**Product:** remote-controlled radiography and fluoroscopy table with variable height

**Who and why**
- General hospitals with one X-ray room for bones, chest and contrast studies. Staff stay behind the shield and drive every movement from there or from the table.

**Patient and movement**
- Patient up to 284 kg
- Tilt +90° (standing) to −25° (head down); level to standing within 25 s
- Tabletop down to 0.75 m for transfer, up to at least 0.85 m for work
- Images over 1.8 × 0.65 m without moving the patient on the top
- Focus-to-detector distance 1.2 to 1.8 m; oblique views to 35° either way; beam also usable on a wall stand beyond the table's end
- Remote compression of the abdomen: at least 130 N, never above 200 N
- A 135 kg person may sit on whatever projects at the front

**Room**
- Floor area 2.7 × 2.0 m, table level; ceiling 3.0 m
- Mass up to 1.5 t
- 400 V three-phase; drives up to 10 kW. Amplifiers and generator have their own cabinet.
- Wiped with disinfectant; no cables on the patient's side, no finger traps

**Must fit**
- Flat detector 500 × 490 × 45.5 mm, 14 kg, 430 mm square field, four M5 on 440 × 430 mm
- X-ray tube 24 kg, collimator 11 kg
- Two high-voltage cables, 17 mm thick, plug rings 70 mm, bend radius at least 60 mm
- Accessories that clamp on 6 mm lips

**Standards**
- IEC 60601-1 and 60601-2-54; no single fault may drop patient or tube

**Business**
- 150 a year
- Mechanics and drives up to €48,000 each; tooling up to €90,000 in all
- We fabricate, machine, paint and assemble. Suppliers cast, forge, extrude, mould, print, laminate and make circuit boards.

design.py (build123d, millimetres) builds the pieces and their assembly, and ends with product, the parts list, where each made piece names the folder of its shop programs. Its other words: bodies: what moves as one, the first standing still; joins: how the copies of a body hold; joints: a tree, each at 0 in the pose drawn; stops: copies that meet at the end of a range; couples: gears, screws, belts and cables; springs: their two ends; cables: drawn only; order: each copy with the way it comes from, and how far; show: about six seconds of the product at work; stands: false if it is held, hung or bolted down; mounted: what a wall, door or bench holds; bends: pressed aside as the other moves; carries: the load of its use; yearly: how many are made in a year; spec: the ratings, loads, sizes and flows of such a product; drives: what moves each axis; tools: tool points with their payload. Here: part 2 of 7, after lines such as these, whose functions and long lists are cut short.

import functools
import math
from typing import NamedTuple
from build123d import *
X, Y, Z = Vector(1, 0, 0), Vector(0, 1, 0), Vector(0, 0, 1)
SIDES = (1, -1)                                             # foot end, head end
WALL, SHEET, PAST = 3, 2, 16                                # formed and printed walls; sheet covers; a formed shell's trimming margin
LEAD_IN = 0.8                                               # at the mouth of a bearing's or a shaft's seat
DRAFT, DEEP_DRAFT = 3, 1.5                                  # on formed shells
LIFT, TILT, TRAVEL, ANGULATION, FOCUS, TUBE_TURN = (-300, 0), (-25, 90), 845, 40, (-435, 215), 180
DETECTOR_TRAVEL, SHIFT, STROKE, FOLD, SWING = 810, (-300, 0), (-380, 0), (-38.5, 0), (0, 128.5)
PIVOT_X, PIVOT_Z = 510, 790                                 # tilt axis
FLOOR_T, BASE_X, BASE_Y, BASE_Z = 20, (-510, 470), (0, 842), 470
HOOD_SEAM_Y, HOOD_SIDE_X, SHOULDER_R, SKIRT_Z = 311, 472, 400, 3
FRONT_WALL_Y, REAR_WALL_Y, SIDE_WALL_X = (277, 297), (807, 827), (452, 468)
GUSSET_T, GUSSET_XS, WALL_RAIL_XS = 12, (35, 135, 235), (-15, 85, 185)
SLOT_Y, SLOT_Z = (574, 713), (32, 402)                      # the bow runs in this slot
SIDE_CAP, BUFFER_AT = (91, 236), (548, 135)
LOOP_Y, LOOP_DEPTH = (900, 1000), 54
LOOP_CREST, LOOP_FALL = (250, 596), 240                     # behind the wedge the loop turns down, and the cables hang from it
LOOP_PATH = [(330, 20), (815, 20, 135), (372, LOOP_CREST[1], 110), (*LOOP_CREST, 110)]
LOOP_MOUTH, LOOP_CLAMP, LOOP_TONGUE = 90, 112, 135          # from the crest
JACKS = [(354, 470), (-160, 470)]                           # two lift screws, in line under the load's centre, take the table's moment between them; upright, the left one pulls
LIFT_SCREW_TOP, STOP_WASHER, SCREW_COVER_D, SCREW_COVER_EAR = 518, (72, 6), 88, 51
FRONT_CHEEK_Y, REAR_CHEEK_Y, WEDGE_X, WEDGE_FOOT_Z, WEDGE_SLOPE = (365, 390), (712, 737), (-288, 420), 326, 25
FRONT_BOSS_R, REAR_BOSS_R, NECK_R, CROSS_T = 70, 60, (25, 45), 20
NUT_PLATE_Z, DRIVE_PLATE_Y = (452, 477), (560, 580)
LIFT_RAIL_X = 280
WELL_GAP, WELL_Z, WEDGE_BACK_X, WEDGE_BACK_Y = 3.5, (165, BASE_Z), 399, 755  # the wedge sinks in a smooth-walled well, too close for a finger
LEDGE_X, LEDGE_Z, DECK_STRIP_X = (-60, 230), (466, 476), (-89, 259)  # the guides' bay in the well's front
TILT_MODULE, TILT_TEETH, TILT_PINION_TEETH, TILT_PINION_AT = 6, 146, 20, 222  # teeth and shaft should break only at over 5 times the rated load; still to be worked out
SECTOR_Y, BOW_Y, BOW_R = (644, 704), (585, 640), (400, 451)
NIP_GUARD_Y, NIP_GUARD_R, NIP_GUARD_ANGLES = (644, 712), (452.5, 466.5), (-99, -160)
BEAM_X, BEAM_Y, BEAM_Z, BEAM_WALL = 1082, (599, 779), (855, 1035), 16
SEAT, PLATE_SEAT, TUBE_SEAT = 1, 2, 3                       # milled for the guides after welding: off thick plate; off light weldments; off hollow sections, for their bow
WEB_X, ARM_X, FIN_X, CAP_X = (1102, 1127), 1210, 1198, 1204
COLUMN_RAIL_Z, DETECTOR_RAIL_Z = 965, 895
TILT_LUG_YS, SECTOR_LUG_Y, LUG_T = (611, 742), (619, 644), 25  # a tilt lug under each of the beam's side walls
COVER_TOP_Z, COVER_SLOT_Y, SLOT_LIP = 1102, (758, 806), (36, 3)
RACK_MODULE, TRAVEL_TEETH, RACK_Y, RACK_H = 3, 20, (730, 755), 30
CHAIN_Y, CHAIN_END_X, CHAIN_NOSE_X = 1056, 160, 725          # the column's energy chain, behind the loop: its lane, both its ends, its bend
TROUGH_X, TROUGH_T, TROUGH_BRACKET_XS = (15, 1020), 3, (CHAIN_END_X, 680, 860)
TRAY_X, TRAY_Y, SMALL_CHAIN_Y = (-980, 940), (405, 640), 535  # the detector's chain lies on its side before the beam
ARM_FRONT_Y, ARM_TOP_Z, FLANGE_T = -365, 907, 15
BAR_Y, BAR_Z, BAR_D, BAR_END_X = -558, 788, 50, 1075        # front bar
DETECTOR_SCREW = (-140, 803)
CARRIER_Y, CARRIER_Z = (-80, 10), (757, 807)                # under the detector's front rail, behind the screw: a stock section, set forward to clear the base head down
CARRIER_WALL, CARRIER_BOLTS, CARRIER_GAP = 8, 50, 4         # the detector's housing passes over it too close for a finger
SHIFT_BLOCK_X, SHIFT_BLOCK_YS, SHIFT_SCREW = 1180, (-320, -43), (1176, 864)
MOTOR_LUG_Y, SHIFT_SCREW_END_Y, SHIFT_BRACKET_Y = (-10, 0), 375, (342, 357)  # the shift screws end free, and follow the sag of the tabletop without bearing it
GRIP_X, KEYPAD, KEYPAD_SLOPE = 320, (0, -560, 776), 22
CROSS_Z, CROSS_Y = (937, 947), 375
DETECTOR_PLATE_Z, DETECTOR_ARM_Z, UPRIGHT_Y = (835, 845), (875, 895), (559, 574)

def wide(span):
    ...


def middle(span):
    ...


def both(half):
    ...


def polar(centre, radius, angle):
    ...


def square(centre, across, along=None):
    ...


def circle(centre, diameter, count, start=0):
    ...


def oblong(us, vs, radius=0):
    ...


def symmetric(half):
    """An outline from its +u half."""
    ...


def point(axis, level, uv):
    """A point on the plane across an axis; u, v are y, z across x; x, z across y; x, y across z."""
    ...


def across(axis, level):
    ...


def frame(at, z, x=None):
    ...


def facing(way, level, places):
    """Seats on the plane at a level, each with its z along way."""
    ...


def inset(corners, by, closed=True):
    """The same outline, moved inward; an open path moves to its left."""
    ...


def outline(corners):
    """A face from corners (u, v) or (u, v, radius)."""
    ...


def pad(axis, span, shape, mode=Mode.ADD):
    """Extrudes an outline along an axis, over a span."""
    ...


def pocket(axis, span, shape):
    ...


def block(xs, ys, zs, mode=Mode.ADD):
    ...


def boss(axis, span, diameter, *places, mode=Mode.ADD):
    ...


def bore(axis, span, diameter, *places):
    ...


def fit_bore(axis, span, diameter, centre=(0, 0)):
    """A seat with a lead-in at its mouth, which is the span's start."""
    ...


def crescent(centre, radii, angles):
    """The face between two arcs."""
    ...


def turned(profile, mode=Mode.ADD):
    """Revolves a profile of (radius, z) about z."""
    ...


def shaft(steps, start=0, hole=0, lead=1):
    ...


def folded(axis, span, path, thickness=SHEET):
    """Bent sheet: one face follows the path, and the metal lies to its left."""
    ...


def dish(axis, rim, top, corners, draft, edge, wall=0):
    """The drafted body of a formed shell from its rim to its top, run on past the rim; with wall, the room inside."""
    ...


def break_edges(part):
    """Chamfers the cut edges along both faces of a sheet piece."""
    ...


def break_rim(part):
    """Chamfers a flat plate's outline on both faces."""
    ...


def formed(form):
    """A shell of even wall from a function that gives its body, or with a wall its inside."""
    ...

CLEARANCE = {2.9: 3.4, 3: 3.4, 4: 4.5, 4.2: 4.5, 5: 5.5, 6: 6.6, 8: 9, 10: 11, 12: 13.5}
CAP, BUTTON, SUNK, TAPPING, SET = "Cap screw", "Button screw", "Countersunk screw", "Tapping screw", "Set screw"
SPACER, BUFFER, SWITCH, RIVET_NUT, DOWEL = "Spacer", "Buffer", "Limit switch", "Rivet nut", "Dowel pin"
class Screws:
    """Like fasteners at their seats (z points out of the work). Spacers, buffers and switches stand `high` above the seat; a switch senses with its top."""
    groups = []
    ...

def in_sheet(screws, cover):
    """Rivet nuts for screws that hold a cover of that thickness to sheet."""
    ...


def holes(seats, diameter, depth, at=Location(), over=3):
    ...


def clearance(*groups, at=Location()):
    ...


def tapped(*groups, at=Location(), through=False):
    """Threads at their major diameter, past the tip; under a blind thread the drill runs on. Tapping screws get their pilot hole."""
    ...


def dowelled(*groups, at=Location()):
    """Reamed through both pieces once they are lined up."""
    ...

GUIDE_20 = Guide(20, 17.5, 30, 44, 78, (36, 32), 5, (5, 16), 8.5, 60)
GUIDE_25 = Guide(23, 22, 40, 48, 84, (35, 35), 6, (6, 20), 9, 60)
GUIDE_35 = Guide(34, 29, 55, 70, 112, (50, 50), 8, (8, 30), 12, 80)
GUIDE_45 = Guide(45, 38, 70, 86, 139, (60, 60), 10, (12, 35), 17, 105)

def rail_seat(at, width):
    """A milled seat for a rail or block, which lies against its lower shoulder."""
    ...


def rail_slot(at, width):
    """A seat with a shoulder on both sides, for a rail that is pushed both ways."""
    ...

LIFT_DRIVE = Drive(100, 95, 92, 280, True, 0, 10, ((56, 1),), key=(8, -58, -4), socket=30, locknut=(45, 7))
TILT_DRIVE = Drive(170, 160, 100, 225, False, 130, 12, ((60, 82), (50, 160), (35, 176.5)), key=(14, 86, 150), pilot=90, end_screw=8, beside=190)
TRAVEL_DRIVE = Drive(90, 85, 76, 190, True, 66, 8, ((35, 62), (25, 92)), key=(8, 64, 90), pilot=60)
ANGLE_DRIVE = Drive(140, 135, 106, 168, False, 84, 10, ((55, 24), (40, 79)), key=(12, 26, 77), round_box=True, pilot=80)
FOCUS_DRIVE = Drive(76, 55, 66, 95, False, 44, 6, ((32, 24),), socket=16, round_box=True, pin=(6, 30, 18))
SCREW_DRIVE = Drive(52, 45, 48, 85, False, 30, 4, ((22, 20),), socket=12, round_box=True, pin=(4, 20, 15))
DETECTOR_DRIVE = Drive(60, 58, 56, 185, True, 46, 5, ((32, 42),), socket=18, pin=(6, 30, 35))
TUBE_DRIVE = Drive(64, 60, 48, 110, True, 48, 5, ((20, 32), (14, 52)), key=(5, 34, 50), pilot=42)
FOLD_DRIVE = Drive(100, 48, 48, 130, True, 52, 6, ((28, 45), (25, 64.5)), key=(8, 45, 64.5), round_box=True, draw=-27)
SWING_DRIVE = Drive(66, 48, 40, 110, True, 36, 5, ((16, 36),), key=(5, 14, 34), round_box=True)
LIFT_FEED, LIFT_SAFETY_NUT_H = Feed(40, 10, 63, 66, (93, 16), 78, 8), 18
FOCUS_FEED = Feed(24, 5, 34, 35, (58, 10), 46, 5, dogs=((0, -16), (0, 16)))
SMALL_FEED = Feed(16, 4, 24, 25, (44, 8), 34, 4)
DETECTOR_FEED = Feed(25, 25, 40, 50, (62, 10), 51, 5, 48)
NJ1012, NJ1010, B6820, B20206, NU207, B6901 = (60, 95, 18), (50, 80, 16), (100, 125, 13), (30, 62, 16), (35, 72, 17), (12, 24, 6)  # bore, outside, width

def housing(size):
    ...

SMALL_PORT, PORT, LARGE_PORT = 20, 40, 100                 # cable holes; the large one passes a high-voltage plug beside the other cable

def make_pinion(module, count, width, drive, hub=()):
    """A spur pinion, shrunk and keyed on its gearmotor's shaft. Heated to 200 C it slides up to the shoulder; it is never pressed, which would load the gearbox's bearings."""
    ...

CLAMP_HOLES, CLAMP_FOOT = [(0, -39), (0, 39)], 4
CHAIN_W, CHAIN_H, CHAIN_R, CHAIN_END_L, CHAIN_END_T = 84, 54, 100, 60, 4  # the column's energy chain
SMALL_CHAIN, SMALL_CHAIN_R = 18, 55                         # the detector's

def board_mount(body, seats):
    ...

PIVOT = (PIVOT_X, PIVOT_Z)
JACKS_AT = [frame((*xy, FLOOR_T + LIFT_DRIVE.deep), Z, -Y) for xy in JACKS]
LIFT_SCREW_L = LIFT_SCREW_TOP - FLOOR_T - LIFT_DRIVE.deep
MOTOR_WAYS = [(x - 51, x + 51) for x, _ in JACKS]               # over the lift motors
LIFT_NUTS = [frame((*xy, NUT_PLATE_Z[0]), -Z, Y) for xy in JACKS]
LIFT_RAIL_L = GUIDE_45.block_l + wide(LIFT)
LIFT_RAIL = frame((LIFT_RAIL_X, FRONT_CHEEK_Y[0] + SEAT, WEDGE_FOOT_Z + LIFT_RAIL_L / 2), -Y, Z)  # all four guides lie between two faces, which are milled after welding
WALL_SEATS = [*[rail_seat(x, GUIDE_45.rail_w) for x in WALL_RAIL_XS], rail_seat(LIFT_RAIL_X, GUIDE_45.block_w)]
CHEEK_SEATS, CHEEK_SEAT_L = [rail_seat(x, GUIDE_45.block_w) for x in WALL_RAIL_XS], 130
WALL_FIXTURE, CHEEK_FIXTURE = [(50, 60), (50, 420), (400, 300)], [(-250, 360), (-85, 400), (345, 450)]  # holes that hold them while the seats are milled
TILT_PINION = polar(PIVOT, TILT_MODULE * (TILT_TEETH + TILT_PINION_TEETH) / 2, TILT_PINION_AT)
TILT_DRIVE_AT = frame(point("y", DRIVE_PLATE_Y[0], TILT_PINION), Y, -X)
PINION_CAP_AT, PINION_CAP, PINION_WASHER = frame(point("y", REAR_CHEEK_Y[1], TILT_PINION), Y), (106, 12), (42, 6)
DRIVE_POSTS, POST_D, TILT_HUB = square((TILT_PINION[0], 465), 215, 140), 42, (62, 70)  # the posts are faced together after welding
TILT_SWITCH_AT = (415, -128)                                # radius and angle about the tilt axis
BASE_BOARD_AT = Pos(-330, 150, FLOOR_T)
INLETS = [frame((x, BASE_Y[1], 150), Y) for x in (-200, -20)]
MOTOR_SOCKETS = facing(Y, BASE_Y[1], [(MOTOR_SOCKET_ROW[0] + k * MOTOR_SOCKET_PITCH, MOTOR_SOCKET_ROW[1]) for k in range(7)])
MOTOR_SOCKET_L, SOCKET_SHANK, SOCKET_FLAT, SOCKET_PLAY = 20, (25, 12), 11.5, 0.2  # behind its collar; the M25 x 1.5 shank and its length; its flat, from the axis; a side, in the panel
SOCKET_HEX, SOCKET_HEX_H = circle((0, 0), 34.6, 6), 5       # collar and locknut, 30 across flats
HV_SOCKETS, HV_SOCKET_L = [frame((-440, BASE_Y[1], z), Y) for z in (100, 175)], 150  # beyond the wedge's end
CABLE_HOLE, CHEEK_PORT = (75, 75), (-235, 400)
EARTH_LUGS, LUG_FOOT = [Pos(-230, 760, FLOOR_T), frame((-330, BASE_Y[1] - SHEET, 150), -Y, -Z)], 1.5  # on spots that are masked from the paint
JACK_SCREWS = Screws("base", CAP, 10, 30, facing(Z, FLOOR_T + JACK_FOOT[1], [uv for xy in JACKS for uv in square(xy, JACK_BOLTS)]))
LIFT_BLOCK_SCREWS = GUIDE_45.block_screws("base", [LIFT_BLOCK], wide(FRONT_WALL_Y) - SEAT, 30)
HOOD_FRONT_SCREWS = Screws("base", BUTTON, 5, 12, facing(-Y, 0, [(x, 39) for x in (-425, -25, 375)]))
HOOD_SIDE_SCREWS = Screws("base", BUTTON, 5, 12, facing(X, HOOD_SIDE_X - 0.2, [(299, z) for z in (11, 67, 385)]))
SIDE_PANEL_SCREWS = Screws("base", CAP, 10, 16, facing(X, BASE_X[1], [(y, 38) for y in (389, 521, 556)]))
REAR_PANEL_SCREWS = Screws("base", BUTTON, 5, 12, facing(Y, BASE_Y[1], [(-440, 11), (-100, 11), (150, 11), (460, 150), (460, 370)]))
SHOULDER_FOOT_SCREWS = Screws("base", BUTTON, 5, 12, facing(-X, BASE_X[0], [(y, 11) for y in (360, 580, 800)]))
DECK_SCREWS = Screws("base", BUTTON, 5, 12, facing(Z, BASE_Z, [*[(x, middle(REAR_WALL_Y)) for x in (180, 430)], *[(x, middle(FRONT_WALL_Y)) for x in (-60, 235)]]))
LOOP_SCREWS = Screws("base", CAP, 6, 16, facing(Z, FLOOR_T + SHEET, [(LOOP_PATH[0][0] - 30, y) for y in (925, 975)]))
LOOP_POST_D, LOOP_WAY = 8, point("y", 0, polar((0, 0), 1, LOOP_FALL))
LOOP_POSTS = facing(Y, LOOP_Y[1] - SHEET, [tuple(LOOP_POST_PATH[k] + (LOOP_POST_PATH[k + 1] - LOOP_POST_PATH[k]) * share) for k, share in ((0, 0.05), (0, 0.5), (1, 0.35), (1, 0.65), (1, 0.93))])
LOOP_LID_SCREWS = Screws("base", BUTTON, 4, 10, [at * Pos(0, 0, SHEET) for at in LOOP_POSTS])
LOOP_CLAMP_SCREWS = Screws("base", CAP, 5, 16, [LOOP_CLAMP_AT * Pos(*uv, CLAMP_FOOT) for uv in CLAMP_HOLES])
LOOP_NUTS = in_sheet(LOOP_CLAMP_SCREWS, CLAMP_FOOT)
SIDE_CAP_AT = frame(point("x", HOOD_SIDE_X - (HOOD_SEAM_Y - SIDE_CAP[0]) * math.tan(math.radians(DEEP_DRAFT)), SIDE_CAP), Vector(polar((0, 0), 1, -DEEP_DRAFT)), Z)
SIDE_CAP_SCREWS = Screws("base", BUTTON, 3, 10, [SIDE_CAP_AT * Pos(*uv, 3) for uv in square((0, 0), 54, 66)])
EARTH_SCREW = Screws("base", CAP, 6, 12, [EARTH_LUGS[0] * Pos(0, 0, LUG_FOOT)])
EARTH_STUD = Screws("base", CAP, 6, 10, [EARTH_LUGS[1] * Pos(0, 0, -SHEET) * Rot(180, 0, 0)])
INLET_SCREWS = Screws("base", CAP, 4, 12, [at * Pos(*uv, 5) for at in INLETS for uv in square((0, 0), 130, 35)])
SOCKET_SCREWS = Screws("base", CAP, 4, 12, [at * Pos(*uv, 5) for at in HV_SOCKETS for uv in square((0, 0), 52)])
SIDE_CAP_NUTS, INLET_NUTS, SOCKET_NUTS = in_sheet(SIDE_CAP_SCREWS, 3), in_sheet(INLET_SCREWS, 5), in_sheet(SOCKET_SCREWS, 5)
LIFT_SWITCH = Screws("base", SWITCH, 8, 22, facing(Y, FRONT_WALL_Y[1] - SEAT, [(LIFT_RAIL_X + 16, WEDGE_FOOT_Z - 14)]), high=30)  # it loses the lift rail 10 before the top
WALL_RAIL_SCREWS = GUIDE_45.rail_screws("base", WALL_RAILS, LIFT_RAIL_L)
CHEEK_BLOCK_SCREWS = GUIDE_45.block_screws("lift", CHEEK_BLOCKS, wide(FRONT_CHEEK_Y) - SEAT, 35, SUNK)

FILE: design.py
BASE_BOARD_POSTS, BASE_BOARD_SCREWS = board_mount("base", [BASE_BOARD_AT])
LIFT_STOP_SCREWS = [Screws(f"{hand} lift screw", SUNK, 8, 25, facing(Z, LIFT_SCREW_TOP + STOP_WASHER[1], [xy])) for hand, xy in zip(("right", "left"), JACKS)]
SCREW_COVER_SCREWS = Screws("lift", CAP, 4, 12, facing(Z, NUT_PLATE_Z[1] + WALL, [(x, y + side * SCREW_COVER_EAR) for x, y in JACKS for side in SIDES]))
LIFT_NUT_SCREWS = Screws("lift", CAP, 8, 45, [at * Pos(*uv, LIFT_FEED.flange[1] + LIFT_SAFETY_NUT_H - 9) for at in LIFT_NUTS for uv in LIFT_FEED.places()])
LIFT_RAIL_SCREWS = GUIDE_45.rail_screws("lift", [LIFT_RAIL], LIFT_RAIL_L)
TILT_DRIVE_SCREWS = TILT_DRIVE.screws("lift", SUNK, [TILT_DRIVE_AT], wide(DRIVE_PLATE_Y), 40)
DRIVE_PLATE_SCREWS = Screws("lift", CAP, 12, 40, facing(Y, DRIVE_PLATE_Y[1], DRIVE_POSTS))
END_CHEEK_SCREWS = Screws("lift", CAP, 10, 40, facing(Y, REAR_CHEEK_Y[1], [(WEDGE_X[0] + CROSS_T / 2, z) for z in (355, 445)]))
SIDE_CHEEK_SCREWS = Screws("lift", CAP, 10, 40, facing(Y, REAR_CHEEK_Y[1], [(WEDGE_X[1] - CROSS_T / 2, z) for z in (480, 555, 630, 705)]))
CHEEK_DOWELS = Screws("lift", DOWEL, 12, 40, facing(Y, REAR_CHEEK_Y[1], [(WEDGE_X[0] + CROSS_T / 2, 400), (WEDGE_X[1] - CROSS_T / 2, 668)]))
DRIVE_DOWELS = Screws("lift", DOWEL, 8, 30, facing(Y, DRIVE_PLATE_Y[1], [(x, z - 14) for x, z in (DRIVE_POSTS[0], DRIVE_POSTS[2])]))
PINION_CAP_SCREWS = Screws("lift", SUNK, 6, 25, [PINION_CAP_AT * Pos(*uv, PINION_CAP[1]) for uv in circle((0, 0), 88, 4, 45)])
PINION_END_SCREW = Screws("tilt pinion", SUNK, 8, 25, [PINION_CAP_AT * Pos(0, 0, PINION_WASHER[1])])
NIP_GUARD_SCREWS = Screws("lift", CAP, 6, 35, facing(Y, REAR_CHEEK_Y[1], [polar(PIVOT, middle(NIP_GUARD_R), a) for a in (-108, -122, -155)]))
TILT_SWITCH = Screws("lift", SWITCH, 8, 35, facing(-Y, REAR_CHEEK_Y[0], [polar(PIVOT, *TILT_SWITCH_AT)]), high=6)  # it loses the sector at a dimple at each end of the tilt
WEDGE_LOW_SCREWS = Screws("lift", BUTTON, 5, 12, facing(-X, WEDGE_X[0] - SHEET, [(y, 455) for y in (430, 670)]))
TAB_SCREWS = Screws("lift", CAP, 6, 12, facing(X, WEDGE_X[1] + WALL, [(middle(REAR_CHEEK_Y), z) for z in (448, 464)]))
WEDGE_HIGH_SCREWS = Screws("lift", BUTTON, 5, 12, facing(X, WEDGE_X[1] + SHEET, [(y, 725) for y in (440, 550)]))
LEDGE_SCREWS = Screws("lift", CAP, 5, 35, facing(Y, FRONT_CHEEK_Y[1], [(x, middle(LEDGE_Z)) for x in (-48, 35, 135, 218)]))
WEDGE_BACK_SPACERS = Screws("lift", SPACER, 4, 8, facing(Y, REAR_CHEEK_Y[1], [(-180, 360), (-180, 480), (330, 360), (300, 690)]), high=WEDGE_BACK_Y - WALL - REAR_CHEEK_Y[1])
WEDGE_BACK_SCREWS = Screws("lift", BUTTON, 4, 10, WEDGE_BACK_SPACERS.above(WEDGE_BACK_Y - REAR_CHEEK_Y[1]))
DUCT_Y, DUCT_Z = (508, 572), (450, 708)
DUCT_SCREWS = Screws("lift", BUTTON, 5, 12, facing(X, WEDGE_X[1] + 2, [(middle(DUCT_Y), z) for z in (480, 680)]))


def slope_z(x, radius):
    """The wedge's slope, which touches a boss of that radius round the tilt axis."""
    return PIVOT_Z + radius / math.cos(math.radians(WEDGE_SLOPE)) - (PIVOT_X - x) * math.tan(math.radians(WEDGE_SLOPE))


def make_floor_plate():
    with BuildPart() as part:
        pad("z", (0, FLOOR_T), [(-490, WALL + 10), (455, WALL + 10), (455, 280), (SIDE_WALL_X[1], 280), (SIDE_WALL_X[1], BASE_Y[1] - SHEET), (450, BASE_Y[1] - SHEET),
                                (450, LOOP_Y[1] + 8, 10), (270, LOOP_Y[1] + 8, 10), (270, BASE_Y[1] - SHEET), (BASE_X[0] + SHEET, BASE_Y[1] - SHEET), (BASE_X[0] + SHEET, 316), (-490, 316)])
        pocket("z", (0, FLOOR_T), oblong((-400, 40), (580, 700), 30))  # opens the floor duct
        bore("z", (0, FLOOR_T), 18, *[(x, y) for x in (-445, 90) for y in (80, 770)], (410, 80), (400, 620))  # M16 floor anchors
        tapped(JACK_SCREWS, LOOP_SCREWS, through=True)
        tapped(REAR_PANEL_SCREWS, HOOD_SIDE_SCREWS, SHOULDER_FOOT_SCREWS, BASE_BOARD_POSTS, EARTH_SCREW)
    return part.part


def make_kerb():
    with BuildPart() as part:
        block((-445, 430), (WALL, WALL + 10), (5, 55))
        tapped(HOOD_FRONT_SCREWS, through=True)
    return part.part


def make_front_wall():
    right = MOTOR_WAYS[0]
    with BuildPart() as part:
        pad("y", FRONT_WALL_Y, [(DECK_STRIP_X[0] + 4, FLOOR_T), (right[0], FLOOR_T), (right[0], 125, 15), (right[1], 125, 15), (right[1], FLOOR_T), (SIDE_WALL_X[0], FLOOR_T), (SIDE_WALL_X[0], 400), (370, 460, 15),
                                (DECK_STRIP_X[1] + 4, 460), (DECK_STRIP_X[1] - 4, BASE_Z - SHEET), (DECK_STRIP_X[0] + 4, BASE_Z - SHEET)])
        for xs in WALL_SEATS:
            block(xs, (FRONT_WALL_Y[1] - SEAT, FRONT_WALL_Y[1]), (0, BASE_Z), Mode.SUBTRACT)
        bore("y", FRONT_WALL_Y, CLEARANCE[6], *WALL_FIXTURE)
        clearance(LIFT_BLOCK_SCREWS)
        tapped(LIFT_SWITCH, WALL_RAIL_SCREWS, through=True)
        tapped(DECK_SCREWS)
    return part.part


def make_rear_wall():
    with BuildPart() as part:
        pad("y", REAR_WALL_Y, oblong((140, SIDE_WALL_X[0]), (FLOOR_T, BASE_Z - SHEET)))
        tapped(DECK_SCREWS)
    return part.part


def make_side_wall():
    with BuildPart() as part:
        pad("x", SIDE_WALL_X, [(280, FLOOR_T), (BASE_Y[1] - SHEET, FLOOR_T), (BASE_Y[1] - SHEET, 398), (SLOT_Y[1], 398), (SLOT_Y[1], SLOT_Z[0] + 6, 4), (SLOT_Y[0], SLOT_Z[0] + 6, 4), (SLOT_Y[0], 398), (280, 398)])
        bore("x", SIDE_WALL_X, 10, BUFFER_AT)  # M10
        tapped(HOOD_SIDE_SCREWS, SIDE_PANEL_SCREWS, through=True)
        tapped(REAR_PANEL_SCREWS)
    return part.part


def make_gusset():
    with BuildPart() as part:
        pad("x", both(GUSSET_T / 2), [(0, 15), (-15, 0), (-170, 0), (-170, 20), (-20, 300), (0, 300)])
    return part.part


def hood_form(wall):
    """Sections along y: the brow rises from the front face to the deck, and the shoulder widens with it."""
    lean, front_z, front_r, brow_y, rings = math.tan(math.radians(DEEP_DRAFT)), 358, 250, 250, []
    for k in range(12):
        y = wall + (HOOD_SEAM_Y + PAST - wall) * k / 11
        left = max(1 - y / brow_y, 0)
        in_by, drop = (HOOD_SEAM_Y - y) * lean, (BASE_Z - front_z - HOOD_SEAM_Y * lean) * left ** 2.5
        rise = lean + 2.5 * (BASE_Z - front_z - HOOD_SEAM_Y * lean) * left ** 1.5 / brow_y
        top, sink = BASE_Z - in_by - drop, wall * math.hypot(1, rise)
        radius = SHOULDER_R - (SHOULDER_R - front_r) * left ** 2.5
        slope = (rise + lean) / 2 ** 0.5 - (2 ** 0.5 - 1) * 2.5 * (SHOULDER_R - front_r) * left ** 1.5 / brow_y  # halfway round the shoulder
        radius += (wall * math.hypot(1, slope) - (sink + wall) / 2 ** 0.5) / (2 ** 0.5 - 1)
        xs, low = (BASE_X[0] + in_by + wall, HOOD_SIDE_X - in_by - wall), -50 + in_by
        rings.append(across("y", y) * outline([(xs[0], low, 14), (xs[1], low, 14), (xs[1], top - sink, 14 - wall), (xs[0], top - sink, radius)]).outer_wire())
    body = Solid.make_loft(rings)
    return body.fillet(10 - wall, body.faces().sort_by(Axis.Y)[0].edges())


def make_base_hood():
    with BuildPart() as part:
        formed(hood_form)
        block(both(600), (-10, HOOD_SEAM_Y), (SKIRT_Z, 600), Mode.INTERSECT)
        pocket("z", (440, 480), oblong((DECK_STRIP_X[0] - 1, DECK_STRIP_X[1] + 1), (FRONT_WALL_Y[0] - 1, 330), 3))  # round the guides' bay
        holes([SIDE_CAP_AT], 50, 10)  # to look at and grease the lift's guides
        clearance(HOOD_FRONT_SCREWS, HOOD_SIDE_SCREWS)
        tapped(SIDE_CAP_NUTS)
    return part.part


def make_side_cap():
    with BuildPart() as part:
        pad("z", (0, 3), symmetric([(27, -44, 5), (38, -33, 5), (38, 33, 5), (27, 44, 5)]))
        clearance(SIDE_CAP_SCREWS, at=SIDE_CAP_AT)
    return part.part


SHOULDER_PATH = [(SIDE_WALL_X[1] - 1, BASE_Z), (BASE_X[0], BASE_Z, SHOULDER_R), (BASE_X[0], SKIRT_Z)]
WELL_X, WELL_Y = WEDGE_X[0] - SHEET - 4, (FRONT_CHEEK_Y[0] - WELL_GAP, WEDGE_BACK_Y + 4)
WELL_PATH = [(LEDGE_X[0] - WELL_GAP, FRONT_WALL_Y[1] + 0.5), (LEDGE_X[0] - WELL_GAP, WELL_Y[0], 2 * SHEET), (WELL_X, WELL_Y[0], SHEET), (WELL_X, WELL_Y[1], SHEET), (WEDGE_BACK_X, WELL_Y[1])]
WELL_OUTSIDE, BAY_SIDE_X = inset(WELL_PATH, SHEET, False), (LEDGE_X[1] + 2.5, LEDGE_X[1] + 2.5 + SHEET)


def make_base_shoulder(brushed=True):
    (bay, front), (end, back), side = WELL_OUTSIDE[1][:2], WELL_OUTSIDE[3][:2], BAY_SIDE_X[1]
    crown = (BASE_X[0] + SHOULDER_R, BASE_Z - SHOULDER_R)
    with BuildPart() as part:
        folded("y", (HOOD_SEAM_Y + 1, BASE_Y[1] - SHEET - 0.5), SHOULDER_PATH)
        block(DECK_STRIP_X, (FRONT_WALL_Y[0], HOOD_SEAM_Y + 1), (BASE_Z - SHEET, BASE_Z))
        pocket("z", (300, 500), [(crown[0], front), (bay, front), (bay, FRONT_WALL_Y[1]), (side, FRONT_WALL_Y[1]), (side, WELL_PATH[1][1]), (254, WELL_PATH[1][1]), (254, 324), (306, 324), (306, WELL_PATH[1][1]),
                                 (500, WELL_PATH[1][1]), (500, 785), (WELL_PATH[-1][0], 785), (WELL_PATH[-1][0], back), (crown[0], back)])
        pocket("y", (front, back), [crown, (crown[0], 500), polar(crown, 500, math.degrees(math.acos((end - crown[0]) / (SHOULDER_R - SHEET))))])  # the well's mouth
        clearance(SHOULDER_FOOT_SCREWS, DECK_SCREWS)
        if brushed:
            break_edges(part)
    return part.part


def make_well_liner():
    """Its rim stands out of the shoulder. The wedge slides along it all the way, so no opening and no passing edge is ever in reach."""
    with BuildPart() as part:
        folded("z", WELL_Z, WELL_PATH)
        pocket("y", (700, 800), oblong((300, 500), (100, 415), 10))  # the wedge's top never sinks so low here
    return part.part


def make_bay_side():
    with BuildPart() as part:
        block(BAY_SIDE_X, (WELL_PATH[0][1], WELL_PATH[1][1]), WELL_Z)
    return part.part


def make_guide_ledge():
    """The moving floor of the guides' bay."""
    with BuildPart() as part:
        block(LEDGE_X, (FRONT_WALL_Y[1] + 3, FRONT_CHEEK_Y[0]), LEDGE_Z)
        for x in WALL_RAIL_XS:
            pocket("z", LEDGE_Z, oblong((x - GUIDE_45.rail_w / 2 - 2, x + GUIDE_45.rail_w / 2 + 2), (FRONT_WALL_Y[0], FRONT_WALL_Y[1] + GUIDE_45.rail_h + 1), 2))
        tapped(LEDGE_SCREWS)
    return part.part


WEDGE_BACK_OUTLINE = [(WEDGE_X[0] - SHEET, WEDGE_FOOT_Z - 20, 6), (WEDGE_BACK_X, WEDGE_FOOT_Z - 20, 6), (WEDGE_BACK_X, 732, 6), *[(x, slope_z(x, REAR_BOSS_R - 1), 6) for x in (325, WEDGE_X[0] - SHEET)]]


def wedge_back_form(wall):
    return dish("y", REAR_CHEEK_Y[1], WEDGE_BACK_Y, WEDGE_BACK_OUTLINE, DRAFT, 4, wall)


def make_wedge_back():
    """Makes the wedge's back smooth over its screws' heads"""
    with BuildPart() as part:
        formed(wedge_back_form)
        block(both(500), (REAR_CHEEK_Y[1] + 0.3, 800), (WEDGE_FOOT_Z + 4, 900), Mode.INTERSECT)
        clearance(WEDGE_BACK_SCREWS)
    return part.part


def make_base_side_panel(brushed=True):
    with BuildPart() as part:
        pad("x", (SIDE_WALL_X[1], BASE_X[1]), [(HOOD_SEAM_Y + 1, SKIRT_Z), (SLOT_Y[1] - 0.5, SKIRT_Z), (SLOT_Y[1] - 0.5, SLOT_Z[0]), (SLOT_Y[0], SLOT_Z[0], 3), (SLOT_Y[0], SLOT_Z[1], 3),
                                               (SECTOR_Y[0] - 6, SLOT_Z[1]), (SECTOR_Y[0] - 6, SLOT_Z[1] + 12, 3), (SLOT_Y[1] - 5, SLOT_Z[1] + 12), (SLOT_Y[1] - 5, 443, 3),
                                               (394, 443, 3), (394, 415, 3), (349, 415, 3), (349, BASE_Z - 2, 3), (HOOD_SEAM_Y + 1, BASE_Z - 2)])  # notched for the sector and the front cheek
        bore("x", (SIDE_WALL_X[1], BASE_X[1]), CLEARANCE[10], BUFFER_AT)
        clearance(SIDE_PANEL_SCREWS)
        if brushed:
            break_edges(part)
    return part.part


REAR_PANEL_PATH = [(HOOD_SIDE_X, SLOT_Y[1]), (HOOD_SIDE_X, BASE_Y[1], 4), (BASE_X[0], BASE_Y[1])]


def socket_shank(play=0):
    """A motor socket's section where it passes the panel; the flat keeps it from turning."""
    radius, flat = SOCKET_SHANK[0] / 2 + play, SOCKET_FLAT + play
    ends = [Vector(side * math.sqrt(radius ** 2 - flat ** 2), flat) for side in SIDES]
    return Face(Wire([Edge.make_line(*ends), Edge.make_three_point_arc(ends[1], Vector(0, -radius), ends[0])]))


def make_base_rear_panel(brushed=True):
    with BuildPart() as part:
        folded("z", (SKIRT_Z, 517), REAR_PANEL_PATH)
        pad("y", (600, 900), [(BASE_X[0], 0), (500, 0), (500, 520), (400, 520), (400, BASE_Z), (BASE_X[0], BASE_Z, SHOULDER_R)], Mode.INTERSECT)
        pocket("x", (460, 480), [(700, 415), (775, 415, 3), (775, 530), (700, 530)])  # for the rear cheek and the lug behind it
        pocket("y", (830, 850), oblong((267, 453), (-5, FLOOR_T + 2), 2))
        bore("y", (830, 850), LARGE_PORT, CABLE_HOLE)
        for at in INLETS:
            pocket("y", (830, 850), oblong((at.position.X - 56, at.position.X + 56), (at.position.Z - 17, at.position.Z + 17), 3))
        for at in MOTOR_SOCKETS:
            extrude(at * socket_shank(SOCKET_PLAY), SHEET, dir=-Y, mode=Mode.SUBTRACT)
        holes(HV_SOCKETS, 52, 5)
        clearance(REAR_PANEL_SCREWS, EARTH_STUD)
        tapped(INLET_NUTS, SOCKET_NUTS)
        if brushed:
            break_edges(part)
    return part.part


def make_inlet():
    """Han 24 B bulkhead housing with its insert"""
    with BuildPart() as part:
        pad("z", (0, 5), oblong(both(70), both(22), 3))
        pad("z", (-20, 28), oblong(both(55), both(16), 3))
        pocket("z", (12, 28), oblong(both(52), both(13), 2))
        bore("z", (0, 5), 4.5, *square((0, 0), 130, 35))
    return part.part


def make_motor_socket():
    """M23 hybrid bulkhead receptacle with its pin insert"""
    with BuildPart() as part:
        shaft([(20, 0), (23, 24)], -MOTOR_SOCKET_L, lead=0.5)
        extrude(socket_shank(), SOCKET_SHANK[1], dir=-Z)
        chamfer(part.edges().filter_by_position(Axis.Z, -SOCKET_SHANK[1] - 0.1, -SOCKET_SHANK[1] + 0.1).filter_by(lambda edge: not edge.is_closed), LEAD_IN)
        pad("z", (0, SOCKET_HEX_H), SOCKET_HEX)
        bore("z", (10, 24), 19)
        block(both(1), (8, 10), (10, 22))                   # the plug's key
    return part.part


def make_socket_locknut():
    """Its teeth cut through the panel's paint and earth the socket's shell"""
    with BuildPart() as part:
        pad("z", (0, SOCKET_HEX_H), SOCKET_HEX)
        bore("z", (0, SOCKET_HEX_H), SOCKET_SHANK[0])
    return part.part


def make_earth_lug():
    with BuildPart() as part:
        boss("z", (0, LUG_FOOT), 13)
        block((0, 14), both(3), (0, LUG_FOOT))
        boss("x", (12, 24), 6.4, (0, 3.4))
        bore("z", (0, LUG_FOOT), 6.4)
    return part.part


def make_earth_nut():
    with BuildPart() as part:
        pad("z", (0, 5.2), circle((0, 0), 11.5, 6))
        bore("z", (0, 5.2), EARTH_STUD.d)
    return part.part


def make_hv_socket():
    """IEC 60526 three-pole receptacle"""
    with BuildPart() as part:
        pad("z", (0, 5), oblong(both(34), both(34), 6))
        boss("z", (-HV_SOCKET_L, 22), 50)
        bore("z", (-120, 22), 38)                           # takes the plug's 130 mm insulator
        bore("z", (0, 5), 4.5, *square((0, 0), 52))
    return part.part


def make_upright_buffer():
    with BuildPart() as part:
        turned([(0, -16), (5, -16), (5, 0), (26, 0), (17, 68, 10), (0, 68)])
    return part.part


def loop_path(reach):
    return [*LOOP_PATH, polar(LOOP_CREST, reach, LOOP_FALL)]


def make_loop_cheek(brushed=True):
    with BuildPart() as part:
        folded("y", (LOOP_Y[0], LOOP_Y[0] + SHEET), loop_path(LOOP_MOUTH), LOOP_DEPTH)
        if brushed:
            break_edges(part)
    return part.part


def make_loop_lid(brushed=True):
    """It comes off, and the cables are laid in with their plugs on"""
    with BuildPart() as part:
        folded("y", (LOOP_Y[1] - SHEET, LOOP_Y[1]), loop_path(LOOP_MOUTH), LOOP_DEPTH)
        clearance(LOOP_LID_SCREWS)
        if brushed:
            break_edges(part)
    return part.part


def make_loop_post():
    with BuildPart() as part:
        boss("z", (SHEET - wide(LOOP_Y) + SHEET, 0), LOOP_POST_D)
        tapped(LOOP_LID_SCREWS, at=LOOP_POSTS[0])
    return part.part


LOOP_OUTER_PATH = [(LOOP_PATH[0][0] - 50, FLOOR_T), *loop_path(LOOP_TONGUE)[1:]]


def make_loop_outer():
    with BuildPart() as part:
        folded("y", (LOOP_Y[0] + SHEET, LOOP_Y[1] - SHEET), LOOP_OUTER_PATH)
        clearance(LOOP_SCREWS)
        tapped(LOOP_NUTS)
    return part.part


LOOP_INNER_PATH = inset(loop_path(LOOP_MOUTH), LOOP_DEPTH - SHEET, False)


def make_loop_inner():
    with BuildPart() as part:
        folded("y", (LOOP_Y[0] + SHEET, LOOP_Y[1] - SHEET), LOOP_INNER_PATH)
    return part.part


def make_lift_stop_washer():
    with BuildPart() as part:
        boss("z", (0, STOP_WASHER[1]), STOP_WASHER[0])
        clearance(LIFT_STOP_SCREWS[0], at=Pos(*JACKS[0], LIFT_SCREW_TOP))
    return part.part


PAD, PAD_T = (80, 24), 6
TILT_PAD_AT = frame((-200, middle(REAR_CHEEK_Y), slope_z(-200, REAR_BOSS_R)), point("y", 0, polar((0, 0), 1, 90 + WEDGE_SLOPE)))  # the beam lands on it just past the lowest tilt


def make_pad(thickness):
    with BuildPart() as part:
        block(both(PAD[0] / 2), both(PAD[1] / 2), (0, thickness))
    return part.part


def cheek(ys, radius, neck, foot, race):
    """The wedge, with a neck that carries the tilt bearing out past the base's side."""
    top = polar(PIVOT, radius / math.cos(math.radians((90 + WEDGE_SLOPE) / 2)), (90 + WEDGE_SLOPE) / 2)
    pad("y", ys, [(WEDGE_X[0], WEDGE_FOOT_Z), *foot, (WEDGE_X[1], PIVOT_Z - radius, neck), (PIVOT_X + radius, PIVOT_Z - radius, radius - 0.5), (*top, radius - 0.5), (WEDGE_X[0], slope_z(WEDGE_X[0], radius))])
    bore("y", ys, race[1] - 8, PIVOT)


def make_front_cheek():
    (right, left), top = MOTOR_WAYS, 422
    with BuildPart() as part:
        cheek(FRONT_CHEEK_Y, FRONT_BOSS_R, NECK_R[0], [(left[0], WEDGE_FOOT_Z), (left[0], top, 20), (left[1], top, 20), (left[1], WEDGE_FOOT_Z), (right[0] + 3, WEDGE_FOOT_Z), (right[0] + 3, top, 30), (WEDGE_X[1], top)], NJ1012)  # notched over the lift motors
        fit_bore("y", (FRONT_CHEEK_Y[0], FRONT_CHEEK_Y[0] + NJ1012[2]), housing(NJ1012), PIVOT)
        skim = (FRONT_CHEEK_Y[0], FRONT_CHEEK_Y[0] + SEAT)
        block(rail_seat(LIFT_RAIL_X, GUIDE_45.rail_w), skim, (0, 900), Mode.SUBTRACT)
        for xs in CHEEK_SEATS:
            pocket("y", skim, oblong(xs, (0, WEDGE_FOOT_Z + CHEEK_SEAT_L), 5))
        bore("y", FRONT_CHEEK_Y, CLEARANCE[6], *CHEEK_FIXTURE)
        tapped(LIFT_RAIL_SCREWS, through=True)
        clearance(CHEEK_BLOCK_SCREWS, LEDGE_SCREWS)
    return part.part


def make_rear_cheek(brushed=True):
    with BuildPart() as part:
        cheek(REAR_CHEEK_Y, REAR_BOSS_R, NECK_R[1], [(WEDGE_X[1], WEDGE_FOOT_Z)], NJ1010)
        fit_bore("y", (REAR_CHEEK_Y[1], REAR_CHEEK_Y[1] - NJ1010[2]), housing(NJ1010), PIVOT)
        bore("y", REAR_CHEEK_Y, NU207[1] - 8, TILT_PINION)
        fit_bore("y", (REAR_CHEEK_Y[1], REAR_CHEEK_Y[1] - NU207[2]), housing(NU207), TILT_PINION)
        bore("y", REAR_CHEEK_Y, PORT, CHEEK_PORT)
        tapped(PINION_CAP_SCREWS, TILT_SWITCH, through=True)
        tapped(TAB_SCREWS, WEDGE_BACK_SPACERS)
        clearance(END_CHEEK_SCREWS, SIDE_CHEEK_SCREWS, NIP_GUARD_SCREWS)
        dowelled(CHEEK_DOWELS)
        if brushed:
            break_rim(part)
    return part.part


def make_cheek_tab():
    """Shields the gap behind the wedge, where that leaves the base."""
    with BuildPart() as part:
        pad("x", (WEDGE_X[1], WEDGE_X[1] + WALL), oblong((REAR_CHEEK_Y[0] + 3, 778), (438, 495), 4))
        clearance(TAB_SCREWS)
    return part.part


def make_pinion_cap():
    """Holds the outboard bearing's outer ring, and shuts its grease in."""
    with BuildPart() as part:
        shaft([PINION_CAP], lead=0.5)
        bore("z", (0, PINION_WASHER[1] + 3), NU207[1] - 10)
        clearance(PINION_CAP_SCREWS, at=PINION_CAP_AT)
    return part.part


def make_pinion_washer():
    """Clamps the inner ring against the shaft's shoulder. The ring has no ribs and floats 2 mm either way in its rollers: the gearbox alone locates the shaft."""
    with BuildPart() as part:
        boss("z", (0, PINION_WASHER[1]), PINION_WASHER[0])
        clearance(PINION_END_SCREW, at=PINION_CAP_AT)
    return part.part


def make_nip_guard():
    """Shrouds the pinion, and the sector's teeth on both sides of it"""
    tip = TILT_MODULE * (TILT_PINION_TEETH + 2) / 2
    with BuildPart() as part:
        pad("y", NIP_GUARD_Y, crescent(PIVOT, NIP_GUARD_R, NIP_GUARD_ANGLES))
        boss("y", NIP_GUARD_Y, 2 * (tip + 16), TILT_PINION)
        bore("y", NIP_GUARD_Y, 2 * (tip + 4), TILT_PINION)
        pocket("y", NIP_GUARD_Y, crescent(PIVOT, (BOW_R[0], NIP_GUARD_R[0]), NIP_GUARD_ANGLES))
        tapped(NIP_GUARD_SCREWS)
    return part.part


def make_lift_end_plate():
    with BuildPart() as part:
        block((WEDGE_X[0], WEDGE_X[0] + CROSS_T), (FRONT_CHEEK_Y[1], REAR_CHEEK_Y[0]), (WEDGE_FOOT_Z, NUT_PLATE_Z[1]))
        tapped(END_CHEEK_SCREWS, WEDGE_LOW_SCREWS)
        dowelled(CHEEK_DOWELS)
    return part.part

def make_lift_side_plate():
    with BuildPart() as part:
        block((WEDGE_X[1] - CROSS_T, WEDGE_X[1]), (FRONT_CHEEK_Y[1], REAR_CHEEK_Y[0]), (NUT_PLATE_Z[0], 738))
        tapped(SIDE_CHEEK_SCREWS)
        dowelled(CHEEK_DOWELS)
        tapped(WEDGE_HIGH_SCREWS, DUCT_SCREWS, through=True)
    return part.part


def make_nut_plate():
    with BuildPart() as part:
        pad("z", NUT_PLATE_Z, [(280, FRONT_CHEEK_Y[1]), (WEDGE_X[1] - CROSS_T, FRONT_CHEEK_Y[1]), (WEDGE_X[1] - CROSS_T, 555), (280, 555, 20)])
        bore("z", NUT_PLATE_Z, LIFT_FEED.nut_d + 1, JACKS[0])
        tapped(LIFT_NUT_SCREWS, through=True)
        tapped(SCREW_COVER_SCREWS)
    return part.part


def make_end_nut_plate():
    with BuildPart() as part:
        pad("z", NUT_PLATE_Z, [(WEDGE_X[0] + CROSS_T, FRONT_CHEEK_Y[1]), (-104, FRONT_CHEEK_Y[1]), (-104, 535, 40), (WEDGE_X[0] + CROSS_T, 600)])
        bore("z", NUT_PLATE_Z, LIFT_FEED.nut_d + 1, JACKS[1])
        tapped(LIFT_NUT_SCREWS, through=True)
        tapped(SCREW_COVER_SCREWS)
    return part.part


def make_drive_post():
    at = frame(point("y", DRIVE_PLATE_Y[0], DRIVE_POSTS[0]), Y)
    with BuildPart() as part:
        boss("z", (FRONT_CHEEK_Y[1] - DRIVE_PLATE_Y[0], 0), POST_D)
        tapped(DRIVE_PLATE_SCREWS, at=at)
        dowelled(DRIVE_DOWELS, at=at)
    return part.part


def make_tilt_drive_plate():
    with BuildPart() as part:
        pad("y", DRIVE_PLATE_Y, oblong((DRIVE_POSTS[3][0] - 24, DRIVE_POSTS[0][0] + 24), (DRIVE_POSTS[3][1] - 28, DRIVE_POSTS[0][1] + 24), 20))
        bore("y", DRIVE_PLATE_Y, TILT_DRIVE.pilot, TILT_PINION)
        dowelled(DRIVE_DOWELS)
        clearance(TILT_DRIVE_SCREWS, DRIVE_PLATE_SCREWS)
    return part.part


def make_tilt_pinion():
    return make_pinion(TILT_MODULE, TILT_PINION_TEETH, wide(SECTOR_Y) + 4, TILT_DRIVE, hub=TILT_HUB)


WEDGE_PATH = [(WEDGE_X[1] + SHEET, 712), *[(x, slope_z(x, REAR_BOSS_R - 2), 4) for x in (WEDGE_X[1] + SHEET, WEDGE_X[0] - SHEET)], (WEDGE_X[0] - SHEET, 442)]


def make_wedge_cover():
    with BuildPart() as part:
        folded("y", (FRONT_CHEEK_Y[1] + 1, REAR_CHEEK_Y[0] - 1), WEDGE_PATH)
        square_to = lambda x: [polar((x, slope_z(x, REAR_BOSS_R)), 20, WEDGE_SLOPE + a) for a in (90, -90)]
        pocket("y", (BOW_Y[0] - 7, 800), square_to(35) + square_to(255)[::-1])  # for the sector and its lug
        pocket("y", (BOW_Y[0] - 7, 800), square_to(335) + [(360, 700), (500, 700), (500, 900)])  # for the tilt lugs
        for x, y in JACKS:                                  # round the lift screws' covers
            with BuildSketch(Plane(frame((x, y, slope_z(x, REAR_BOSS_R - 2)), TILT_PAD_AT.z_axis.direction))):
                SlotOverall(SCREW_COVER_D + 17, SCREW_COVER_D + 6)
            extrude(amount=5, both=True, mode=Mode.SUBTRACT)
        clearance(WEDGE_LOW_SCREWS, WEDGE_HIGH_SCREWS)
    return part.part


def make_lift_duct():
    with BuildPart() as part:
        pad("z", DUCT_Z, oblong((WEDGE_X[1], WEDGE_X[1] + 25), DUCT_Y, 2))
        pocket("z", DUCT_Z, oblong((WEDGE_X[1] + 2, WEDGE_X[1] + 23), (DUCT_Y[0] + 2, DUCT_Y[1] - 2)))
        holes(DUCT_SCREWS.seats, 11, 0, over=30)
        clearance(DUCT_SCREWS)
    return part.part


def make_lift_trim():
    with BuildPart() as part:
        block((WEDGE_X[1], WEDGE_X[1] + 3), (396, 421), DUCT_Z)
    return part.part


# Beam, end arms and front bar

RAIL_SEAT_Y = (BEAM_Y[0] + TUBE_SEAT, BEAM_Y[1] - TUBE_SEAT)
BEAM_SECTION = oblong(BEAM_Y, BEAM_Z, 1.5 * BEAM_WALL)
BEAM_SEATS = [(0, rail_slot(COLUMN_RAIL_Z, GUIDE_35.rail_w), TUBE_SEAT), (1, rail_slot(COLUMN_RAIL_Z, GUIDE_35.rail_w), TUBE_SEAT),  # front or rear face, heights, depth
              (0, (DETECTOR_RAIL_Z - 27, DETECTOR_RAIL_Z + 27), TUBE_SEAT / 2), (0, rail_seat(DETECTOR_RAIL_Z, GUIDE_20.rail_w), TUBE_SEAT)]
COLUMN_BLOCK_X, DETECTOR_BLOCK_X = 130, 150
COLUMN_RAIL_L, DETECTOR_RAIL_L = 2 * (TRAVEL + COLUMN_BLOCK_X) + GUIDE_35.block_l, 2 * (DETECTOR_TRAVEL + DETECTOR_BLOCK_X) + GUIDE_20.block_l
COLUMN_RAILS = [frame((0, y, COLUMN_RAIL_Z), way) for y, way in zip(RAIL_SEAT_Y, (-Y, Y))]
DETECTOR_RAIL = frame((0, RAIL_SEAT_Y[0], DETECTOR_RAIL_Z), -Y)
CARRIER_SECTION, CARRIER_CENTRE = oblong(CARRIER_Y, CARRIER_Z, 1.5 * CARRIER_WALL), (middle(CARRIER_Y), middle(CARRIER_Z))
CARRIER_RAIL = Pos(0, middle(CARRIER_Y), CARRIER_Z[1] - PLATE_SEAT)
CARRIER_SEAT = tuple(middle(CARRIER_Y) + y for y in both(GUIDE_20.rail_w / 2 + 2))  # no shoulder: this rail is lined up by running the detector along the beam's
RACK_L, RACK_GAPS, RACK_PITCH_Y = 2000, 105, RACK_Y[1] - RACK_MODULE
SECTOR_AT = frame(point("y", SECTOR_Y[1], PIVOT), -Y)
TILT_SLEEVE_AT, TILT_SLEEVE_L = frame(point("y", REAR_CHEEK_Y[1], PIVOT), Y), 34
SECTOR_BOLTS, SECTOR_PINS = square((362, 24), 36, 40), [(314, 24), (408, 24)]  # from the tilt axis; the dowels carry the torque
SECTOR_PAD_X, SECTOR_LUG_X = 290, (270, 470)
BOW_ANGLES, BOW_HOOD = (4, -112), (-40, 709)                # the band covers the teeth as far round as the pinion leaves them free: to this angle and this y
SHIFT_BLOCKS = [frame((side * SHIFT_BLOCK_X, y, CROSS_Z[0]), -Z, Y) for side in SIDES for y in SHIFT_BLOCK_YS]
FLANGE_X, FLANGE_Y, FLANGE_Z = (WEB_X[1], ARM_X - 6), (ARM_FRONT_Y + 2, MOTOR_LUG_Y[1]), ARM_TOP_Z + TUBE_SEAT - FLANGE_T
SHIFT_DRIVES = [frame((side * SHIFT_SCREW[0], MOTOR_LUG_Y[0], SHIFT_SCREW[1]), Y, side * X) for side in SIDES]
DETECTOR_DRIVE_AT = frame(point("x", WEB_X[1], DETECTOR_SCREW), -X, Y)
BEAM_BOARD_AT = Pos(760, 650, BEAM_Z[1])
CAP_RIM_X, LOWER_CAP_Z, LOWER_CAP_BOLTS = (1084, 1060), 821.5, [(1072, 632), (1072, 668)]
BEAM_PORT, BEAM_END_PORT, BEAM_REAR_PORT, TRAY_PORT = (880, 655), (661, 988), (95, 901), (-930, 665)
TRAVEL_STOP_X = (COLUMN_RAIL_L / 2 + PAD_T, BEAM_X)
TRAVEL_STOPS = [frame((side * middle(TRAVEL_STOP_X), y, COLUMN_RAIL_Z), way) for y, way in zip(BEAM_Y, (-Y, Y)) for side in SIDES]
TRAVEL_PADS = [frame((side * TRAVEL_STOP_X[0], y, COLUMN_RAIL_Z), -side * X, Z) for y in (BEAM_Y[0] - 13, BEAM_Y[1] + 13) for side in SIDES]
STRIKE, STRIKE_Z = (PIVOT_X + PIVOT_Z - BUFFER_AT[1], BUFFER_AT[0]), (BEAM_Z[0] - 35, BEAM_Z[0] - 25)  # where the upright buffer meets the beam
REAR_STOPS = [frame((side * 1150, 843.6 - (1150 - CAP_RIM_X[0]) * math.tan(math.radians(DEEP_DRAFT)), 1073), Vector(polar((0, 0), 1, 90 - side * DEEP_DRAFT))) for side in SIDES]  # stop buttons on the caps' backs
KEYPAD_AT = frame(KEYPAD, (0, *polar((0, 0), 1, 90 + KEYPAD_SLOPE)))
KEY_BOARD, KEY_BOARD_HOLES, KEY_BOARD_DEPTH, KEYS = (150, 40), (140, 30), 6.3, [(x, y) for x in (-50, -25, 0, 25, 50) for y in (-9, 9)]

COLUMN_RAIL_SCREWS = GUIDE_35.rail_screws("beam", COLUMN_RAILS, COLUMN_RAIL_L)
TRAVEL_STOP_SCREWS = Screws("beam", CAP, 12, 35, [at * Pos(0, v, 25) for at in TRAVEL_STOPS for v in (-29, 29)])
DETECTOR_RAIL_SCREWS = GUIDE_20.rail_screws("beam", [DETECTOR_RAIL], DETECTOR_RAIL_L)
DETECTOR_BUFFERS = GUIDE_20.buffers("beam", [DETECTOR_RAIL], DETECTOR_RAIL_L)
RACK_SCREWS = Screws("beam", CAP, 6, 45, facing(Z, BEAM_Z[1] + RACK_H, [(190 * k, RACK_Y[0] + 9) for k in range(-5, 6)]))
RACK_DOWELS = Screws("beam", DOWEL, 10, 45, facing(Z, BEAM_Z[1] + RACK_H, [(side * 665, RACK_Y[0] + 9) for side in SIDES]))
STRIKE_SCREW = Screws("beam", SUNK, 8, 25, facing(-Z, STRIKE_Z[0], [STRIKE]))
SECTOR_SCREWS = Screws("beam", CAP, 12, 50, facing(-Y, SECTOR_Y[0] - LUG_T, [(PIVOT_X + side * u, PIVOT_Z + v) for side in SIDES for u, v in SECTOR_BOLTS]))
SECTOR_DOWELS = Screws("beam", DOWEL, 20, 80, facing(Y, SECTOR_Y[1], [(PIVOT_X + side * u, PIVOT_Z + v) for side in SIDES for u, v in SECTOR_PINS]))
BOW_SPACERS = Screws("beam", SPACER, 8, 12, facing(-Y, SECTOR_Y[0], [polar(PIVOT, 415, a) for a in (-10, -42, -74, -106)]), high=54)
BOW_SCREWS = Screws("beam", SUNK, 8, 16, BOW_SPACERS.above(SECTOR_Y[0] - BOW_Y[0]))
TILT_SHAFT_SCREWS = Screws("beam", SET, 10, 20, facing(-Z, PIVOT_Z - 55, [(PIVOT_X, y + LUG_T / 2) for y in TILT_LUG_YS]))
TILT_CAP_SCREW = Screws("beam", CAP, 12, 30, facing(-Y, FRONT_CHEEK_Y[0] - 12, [PIVOT]))
TILT_SLEEVE_SCREW = Screws("beam", SUNK, 12, 30, [TILT_SLEEVE_AT * Pos(0, 0, TILT_SLEEVE_L)])
COVER_SPACERS = Screws("beam", SPACER, 6, 9, facing(Z, BEAM_Z[1], [(side * x, 720) for side in SIDES for x in (250, 680, 1030)]), high=COVER_TOP_Z - SHEET - BEAM_Z[1])
COVER_SCREWS = Screws("beam", BUTTON, 6, 12, COVER_SPACERS.above(COVER_TOP_Z - BEAM_Z[1]))
REAR_COVER_SPACERS = Screws("beam", SPACER, 6, 9, facing(Y, BEAM_Y[1], [(side * x, 1009) for side in SIDES for x in (350, 1000)]), high=43)
REAR_COVER_SCREWS = Screws("beam", BUTTON, 6, 12, REAR_COVER_SPACERS.above(REAR_COVER_SPACERS.high + SHEET))
TRAY_SCREWS = Screws("beam", BUTTON, 6, 12, facing(-Z, BEAM_Z[0] - SHEET, [(x, TRAY_Y[1] - 9) for x in (-860, -430, -30, 295, 725)]))
SMALL_CHAIN_ENDS = [Pos(0, SMALL_CHAIN_Y, BEAM_Z[0]), frame((0, SMALL_CHAIN_Y - 2 * SMALL_CHAIN_R, DETECTOR_ARM_Z[0]), -Z)]  # on the tray, and under the detector's arm
TRAY_END_SCREWS, ARM_END_SCREWS = (Screws(body, BUTTON, 4, length, [at * Pos(x, 16, 3) for x in (-8, 8)]) for body, length, at in zip(("beam", "detector"), (6, 12), SMALL_CHAIN_ENDS))
TROUGH_Z = BEAM_Z[0] + TROUGH_T
TROUGH_SCREWS = Screws("beam", SUNK, 4, 12, facing(Z, TROUGH_Z, [(x, CHAIN_Y + dy) for x in TROUGH_BRACKET_XS[1:] for dy in (-20, 20)]))
CHAIN_ENDS = [Pos(CHAIN_END_X, CHAIN_Y, TROUGH_Z + rise) for rise in (0, 2 * CHAIN_R)]
FIXED_END_SCREWS, MOVING_END_SCREWS = (Screws(body, BUTTON, 4, length, [at * Pos(0, dy, CHAIN_END_T) for dy in (-20, 20)]) for body, length, at in zip(("beam", "carriage"), (16, 10), CHAIN_ENDS))
TROUGH_CLAMP_AT = Pos(TROUGH_X[0] + 20, CHAIN_Y, TROUGH_Z)
TROUGH_CLAMP_SCREWS = Screws("beam", CAP, 5, 16, [TROUGH_CLAMP_AT * Pos(*uv, CLAMP_FOOT) for uv in CLAMP_HOLES])
TROUGH_NUTS = in_sheet(TROUGH_CLAMP_SCREWS, CLAMP_FOOT)
BEAM_BOARD_POSTS, BEAM_BOARD_SCREWS = board_mount("beam", [BEAM_BOARD_AT])
BEAM_SWITCHES = Screws("beam", SWITCH, 8, 20, facing(Y, BEAM_Y[1], [(side * 995, 939) for side in SIDES]), high=3)  # they see the rear blocks 35 before the stops
DETECTOR_SWITCHES = Screws("beam", SWITCH, 8, 18, facing(-Y, BEAM_Y[0] + TUBE_SEAT / 2, [(side * 1010, 914) for side in SIDES]), high=27)  # they see the upright's milled seat 30 before the buffers, and the drive drops to a crawl at 100 N


def pair(kind, d, length, way, level, places, high=0):
    """The same screws at the foot end and, mirrored, at the head end."""
    flip = lambda v, side: Vector(side * v.X, v.Y, v.Z)
    return {side: Screws("beam", kind, d, length, [frame(flip(s.position, side), flip(way, side)) for s in facing(way, level, places)], high) for side in SIDES}


WEB_SCREWS = pair(CAP, 12, 45, X, WEB_X[1], [(632, 968), (632, 1008), (690, 975), (690, 1010), (750, 975), (750, 1010)])
WEB_DOWELS = pair(DOWEL, 16, 45, X, WEB_X[1], [(615, 988), (764, 992)])  # they set the arm and carry its moment
CORNER_Y, CORNER_PORT, KNEE_T, KNEE_R = ARM_FRONT_Y - 1, (1165, 850), 15, 50
KNEE_SCREWS = pair(CAP, 10, 35, X, WEB_X[1] + KNEE_T, square((-272, CORNER_PORT[1]), 96, 34))
BAR_SCREWS = pair(BUTTON, 6, 16, -Z, BAR_Z - BAR_D / 2, [(x, BAR_Y) for x in (245, 300, BAR_END_X - 9)])
UPPER_CAP_SCREWS = pair(BUTTON, 4, 12, Z, COVER_TOP_Z + WALL + 0.4, [(1092, 718), (1092, 742)])
COVER_NUTS = {side: in_sheet(UPPER_CAP_SCREWS[side], WALL + 0.4) for side in SIDES}
LOWER_CAP_SPACERS = pair(SPACER, 5, 9, -Z, BEAM_Z[0], LOWER_CAP_BOLTS, high=30)
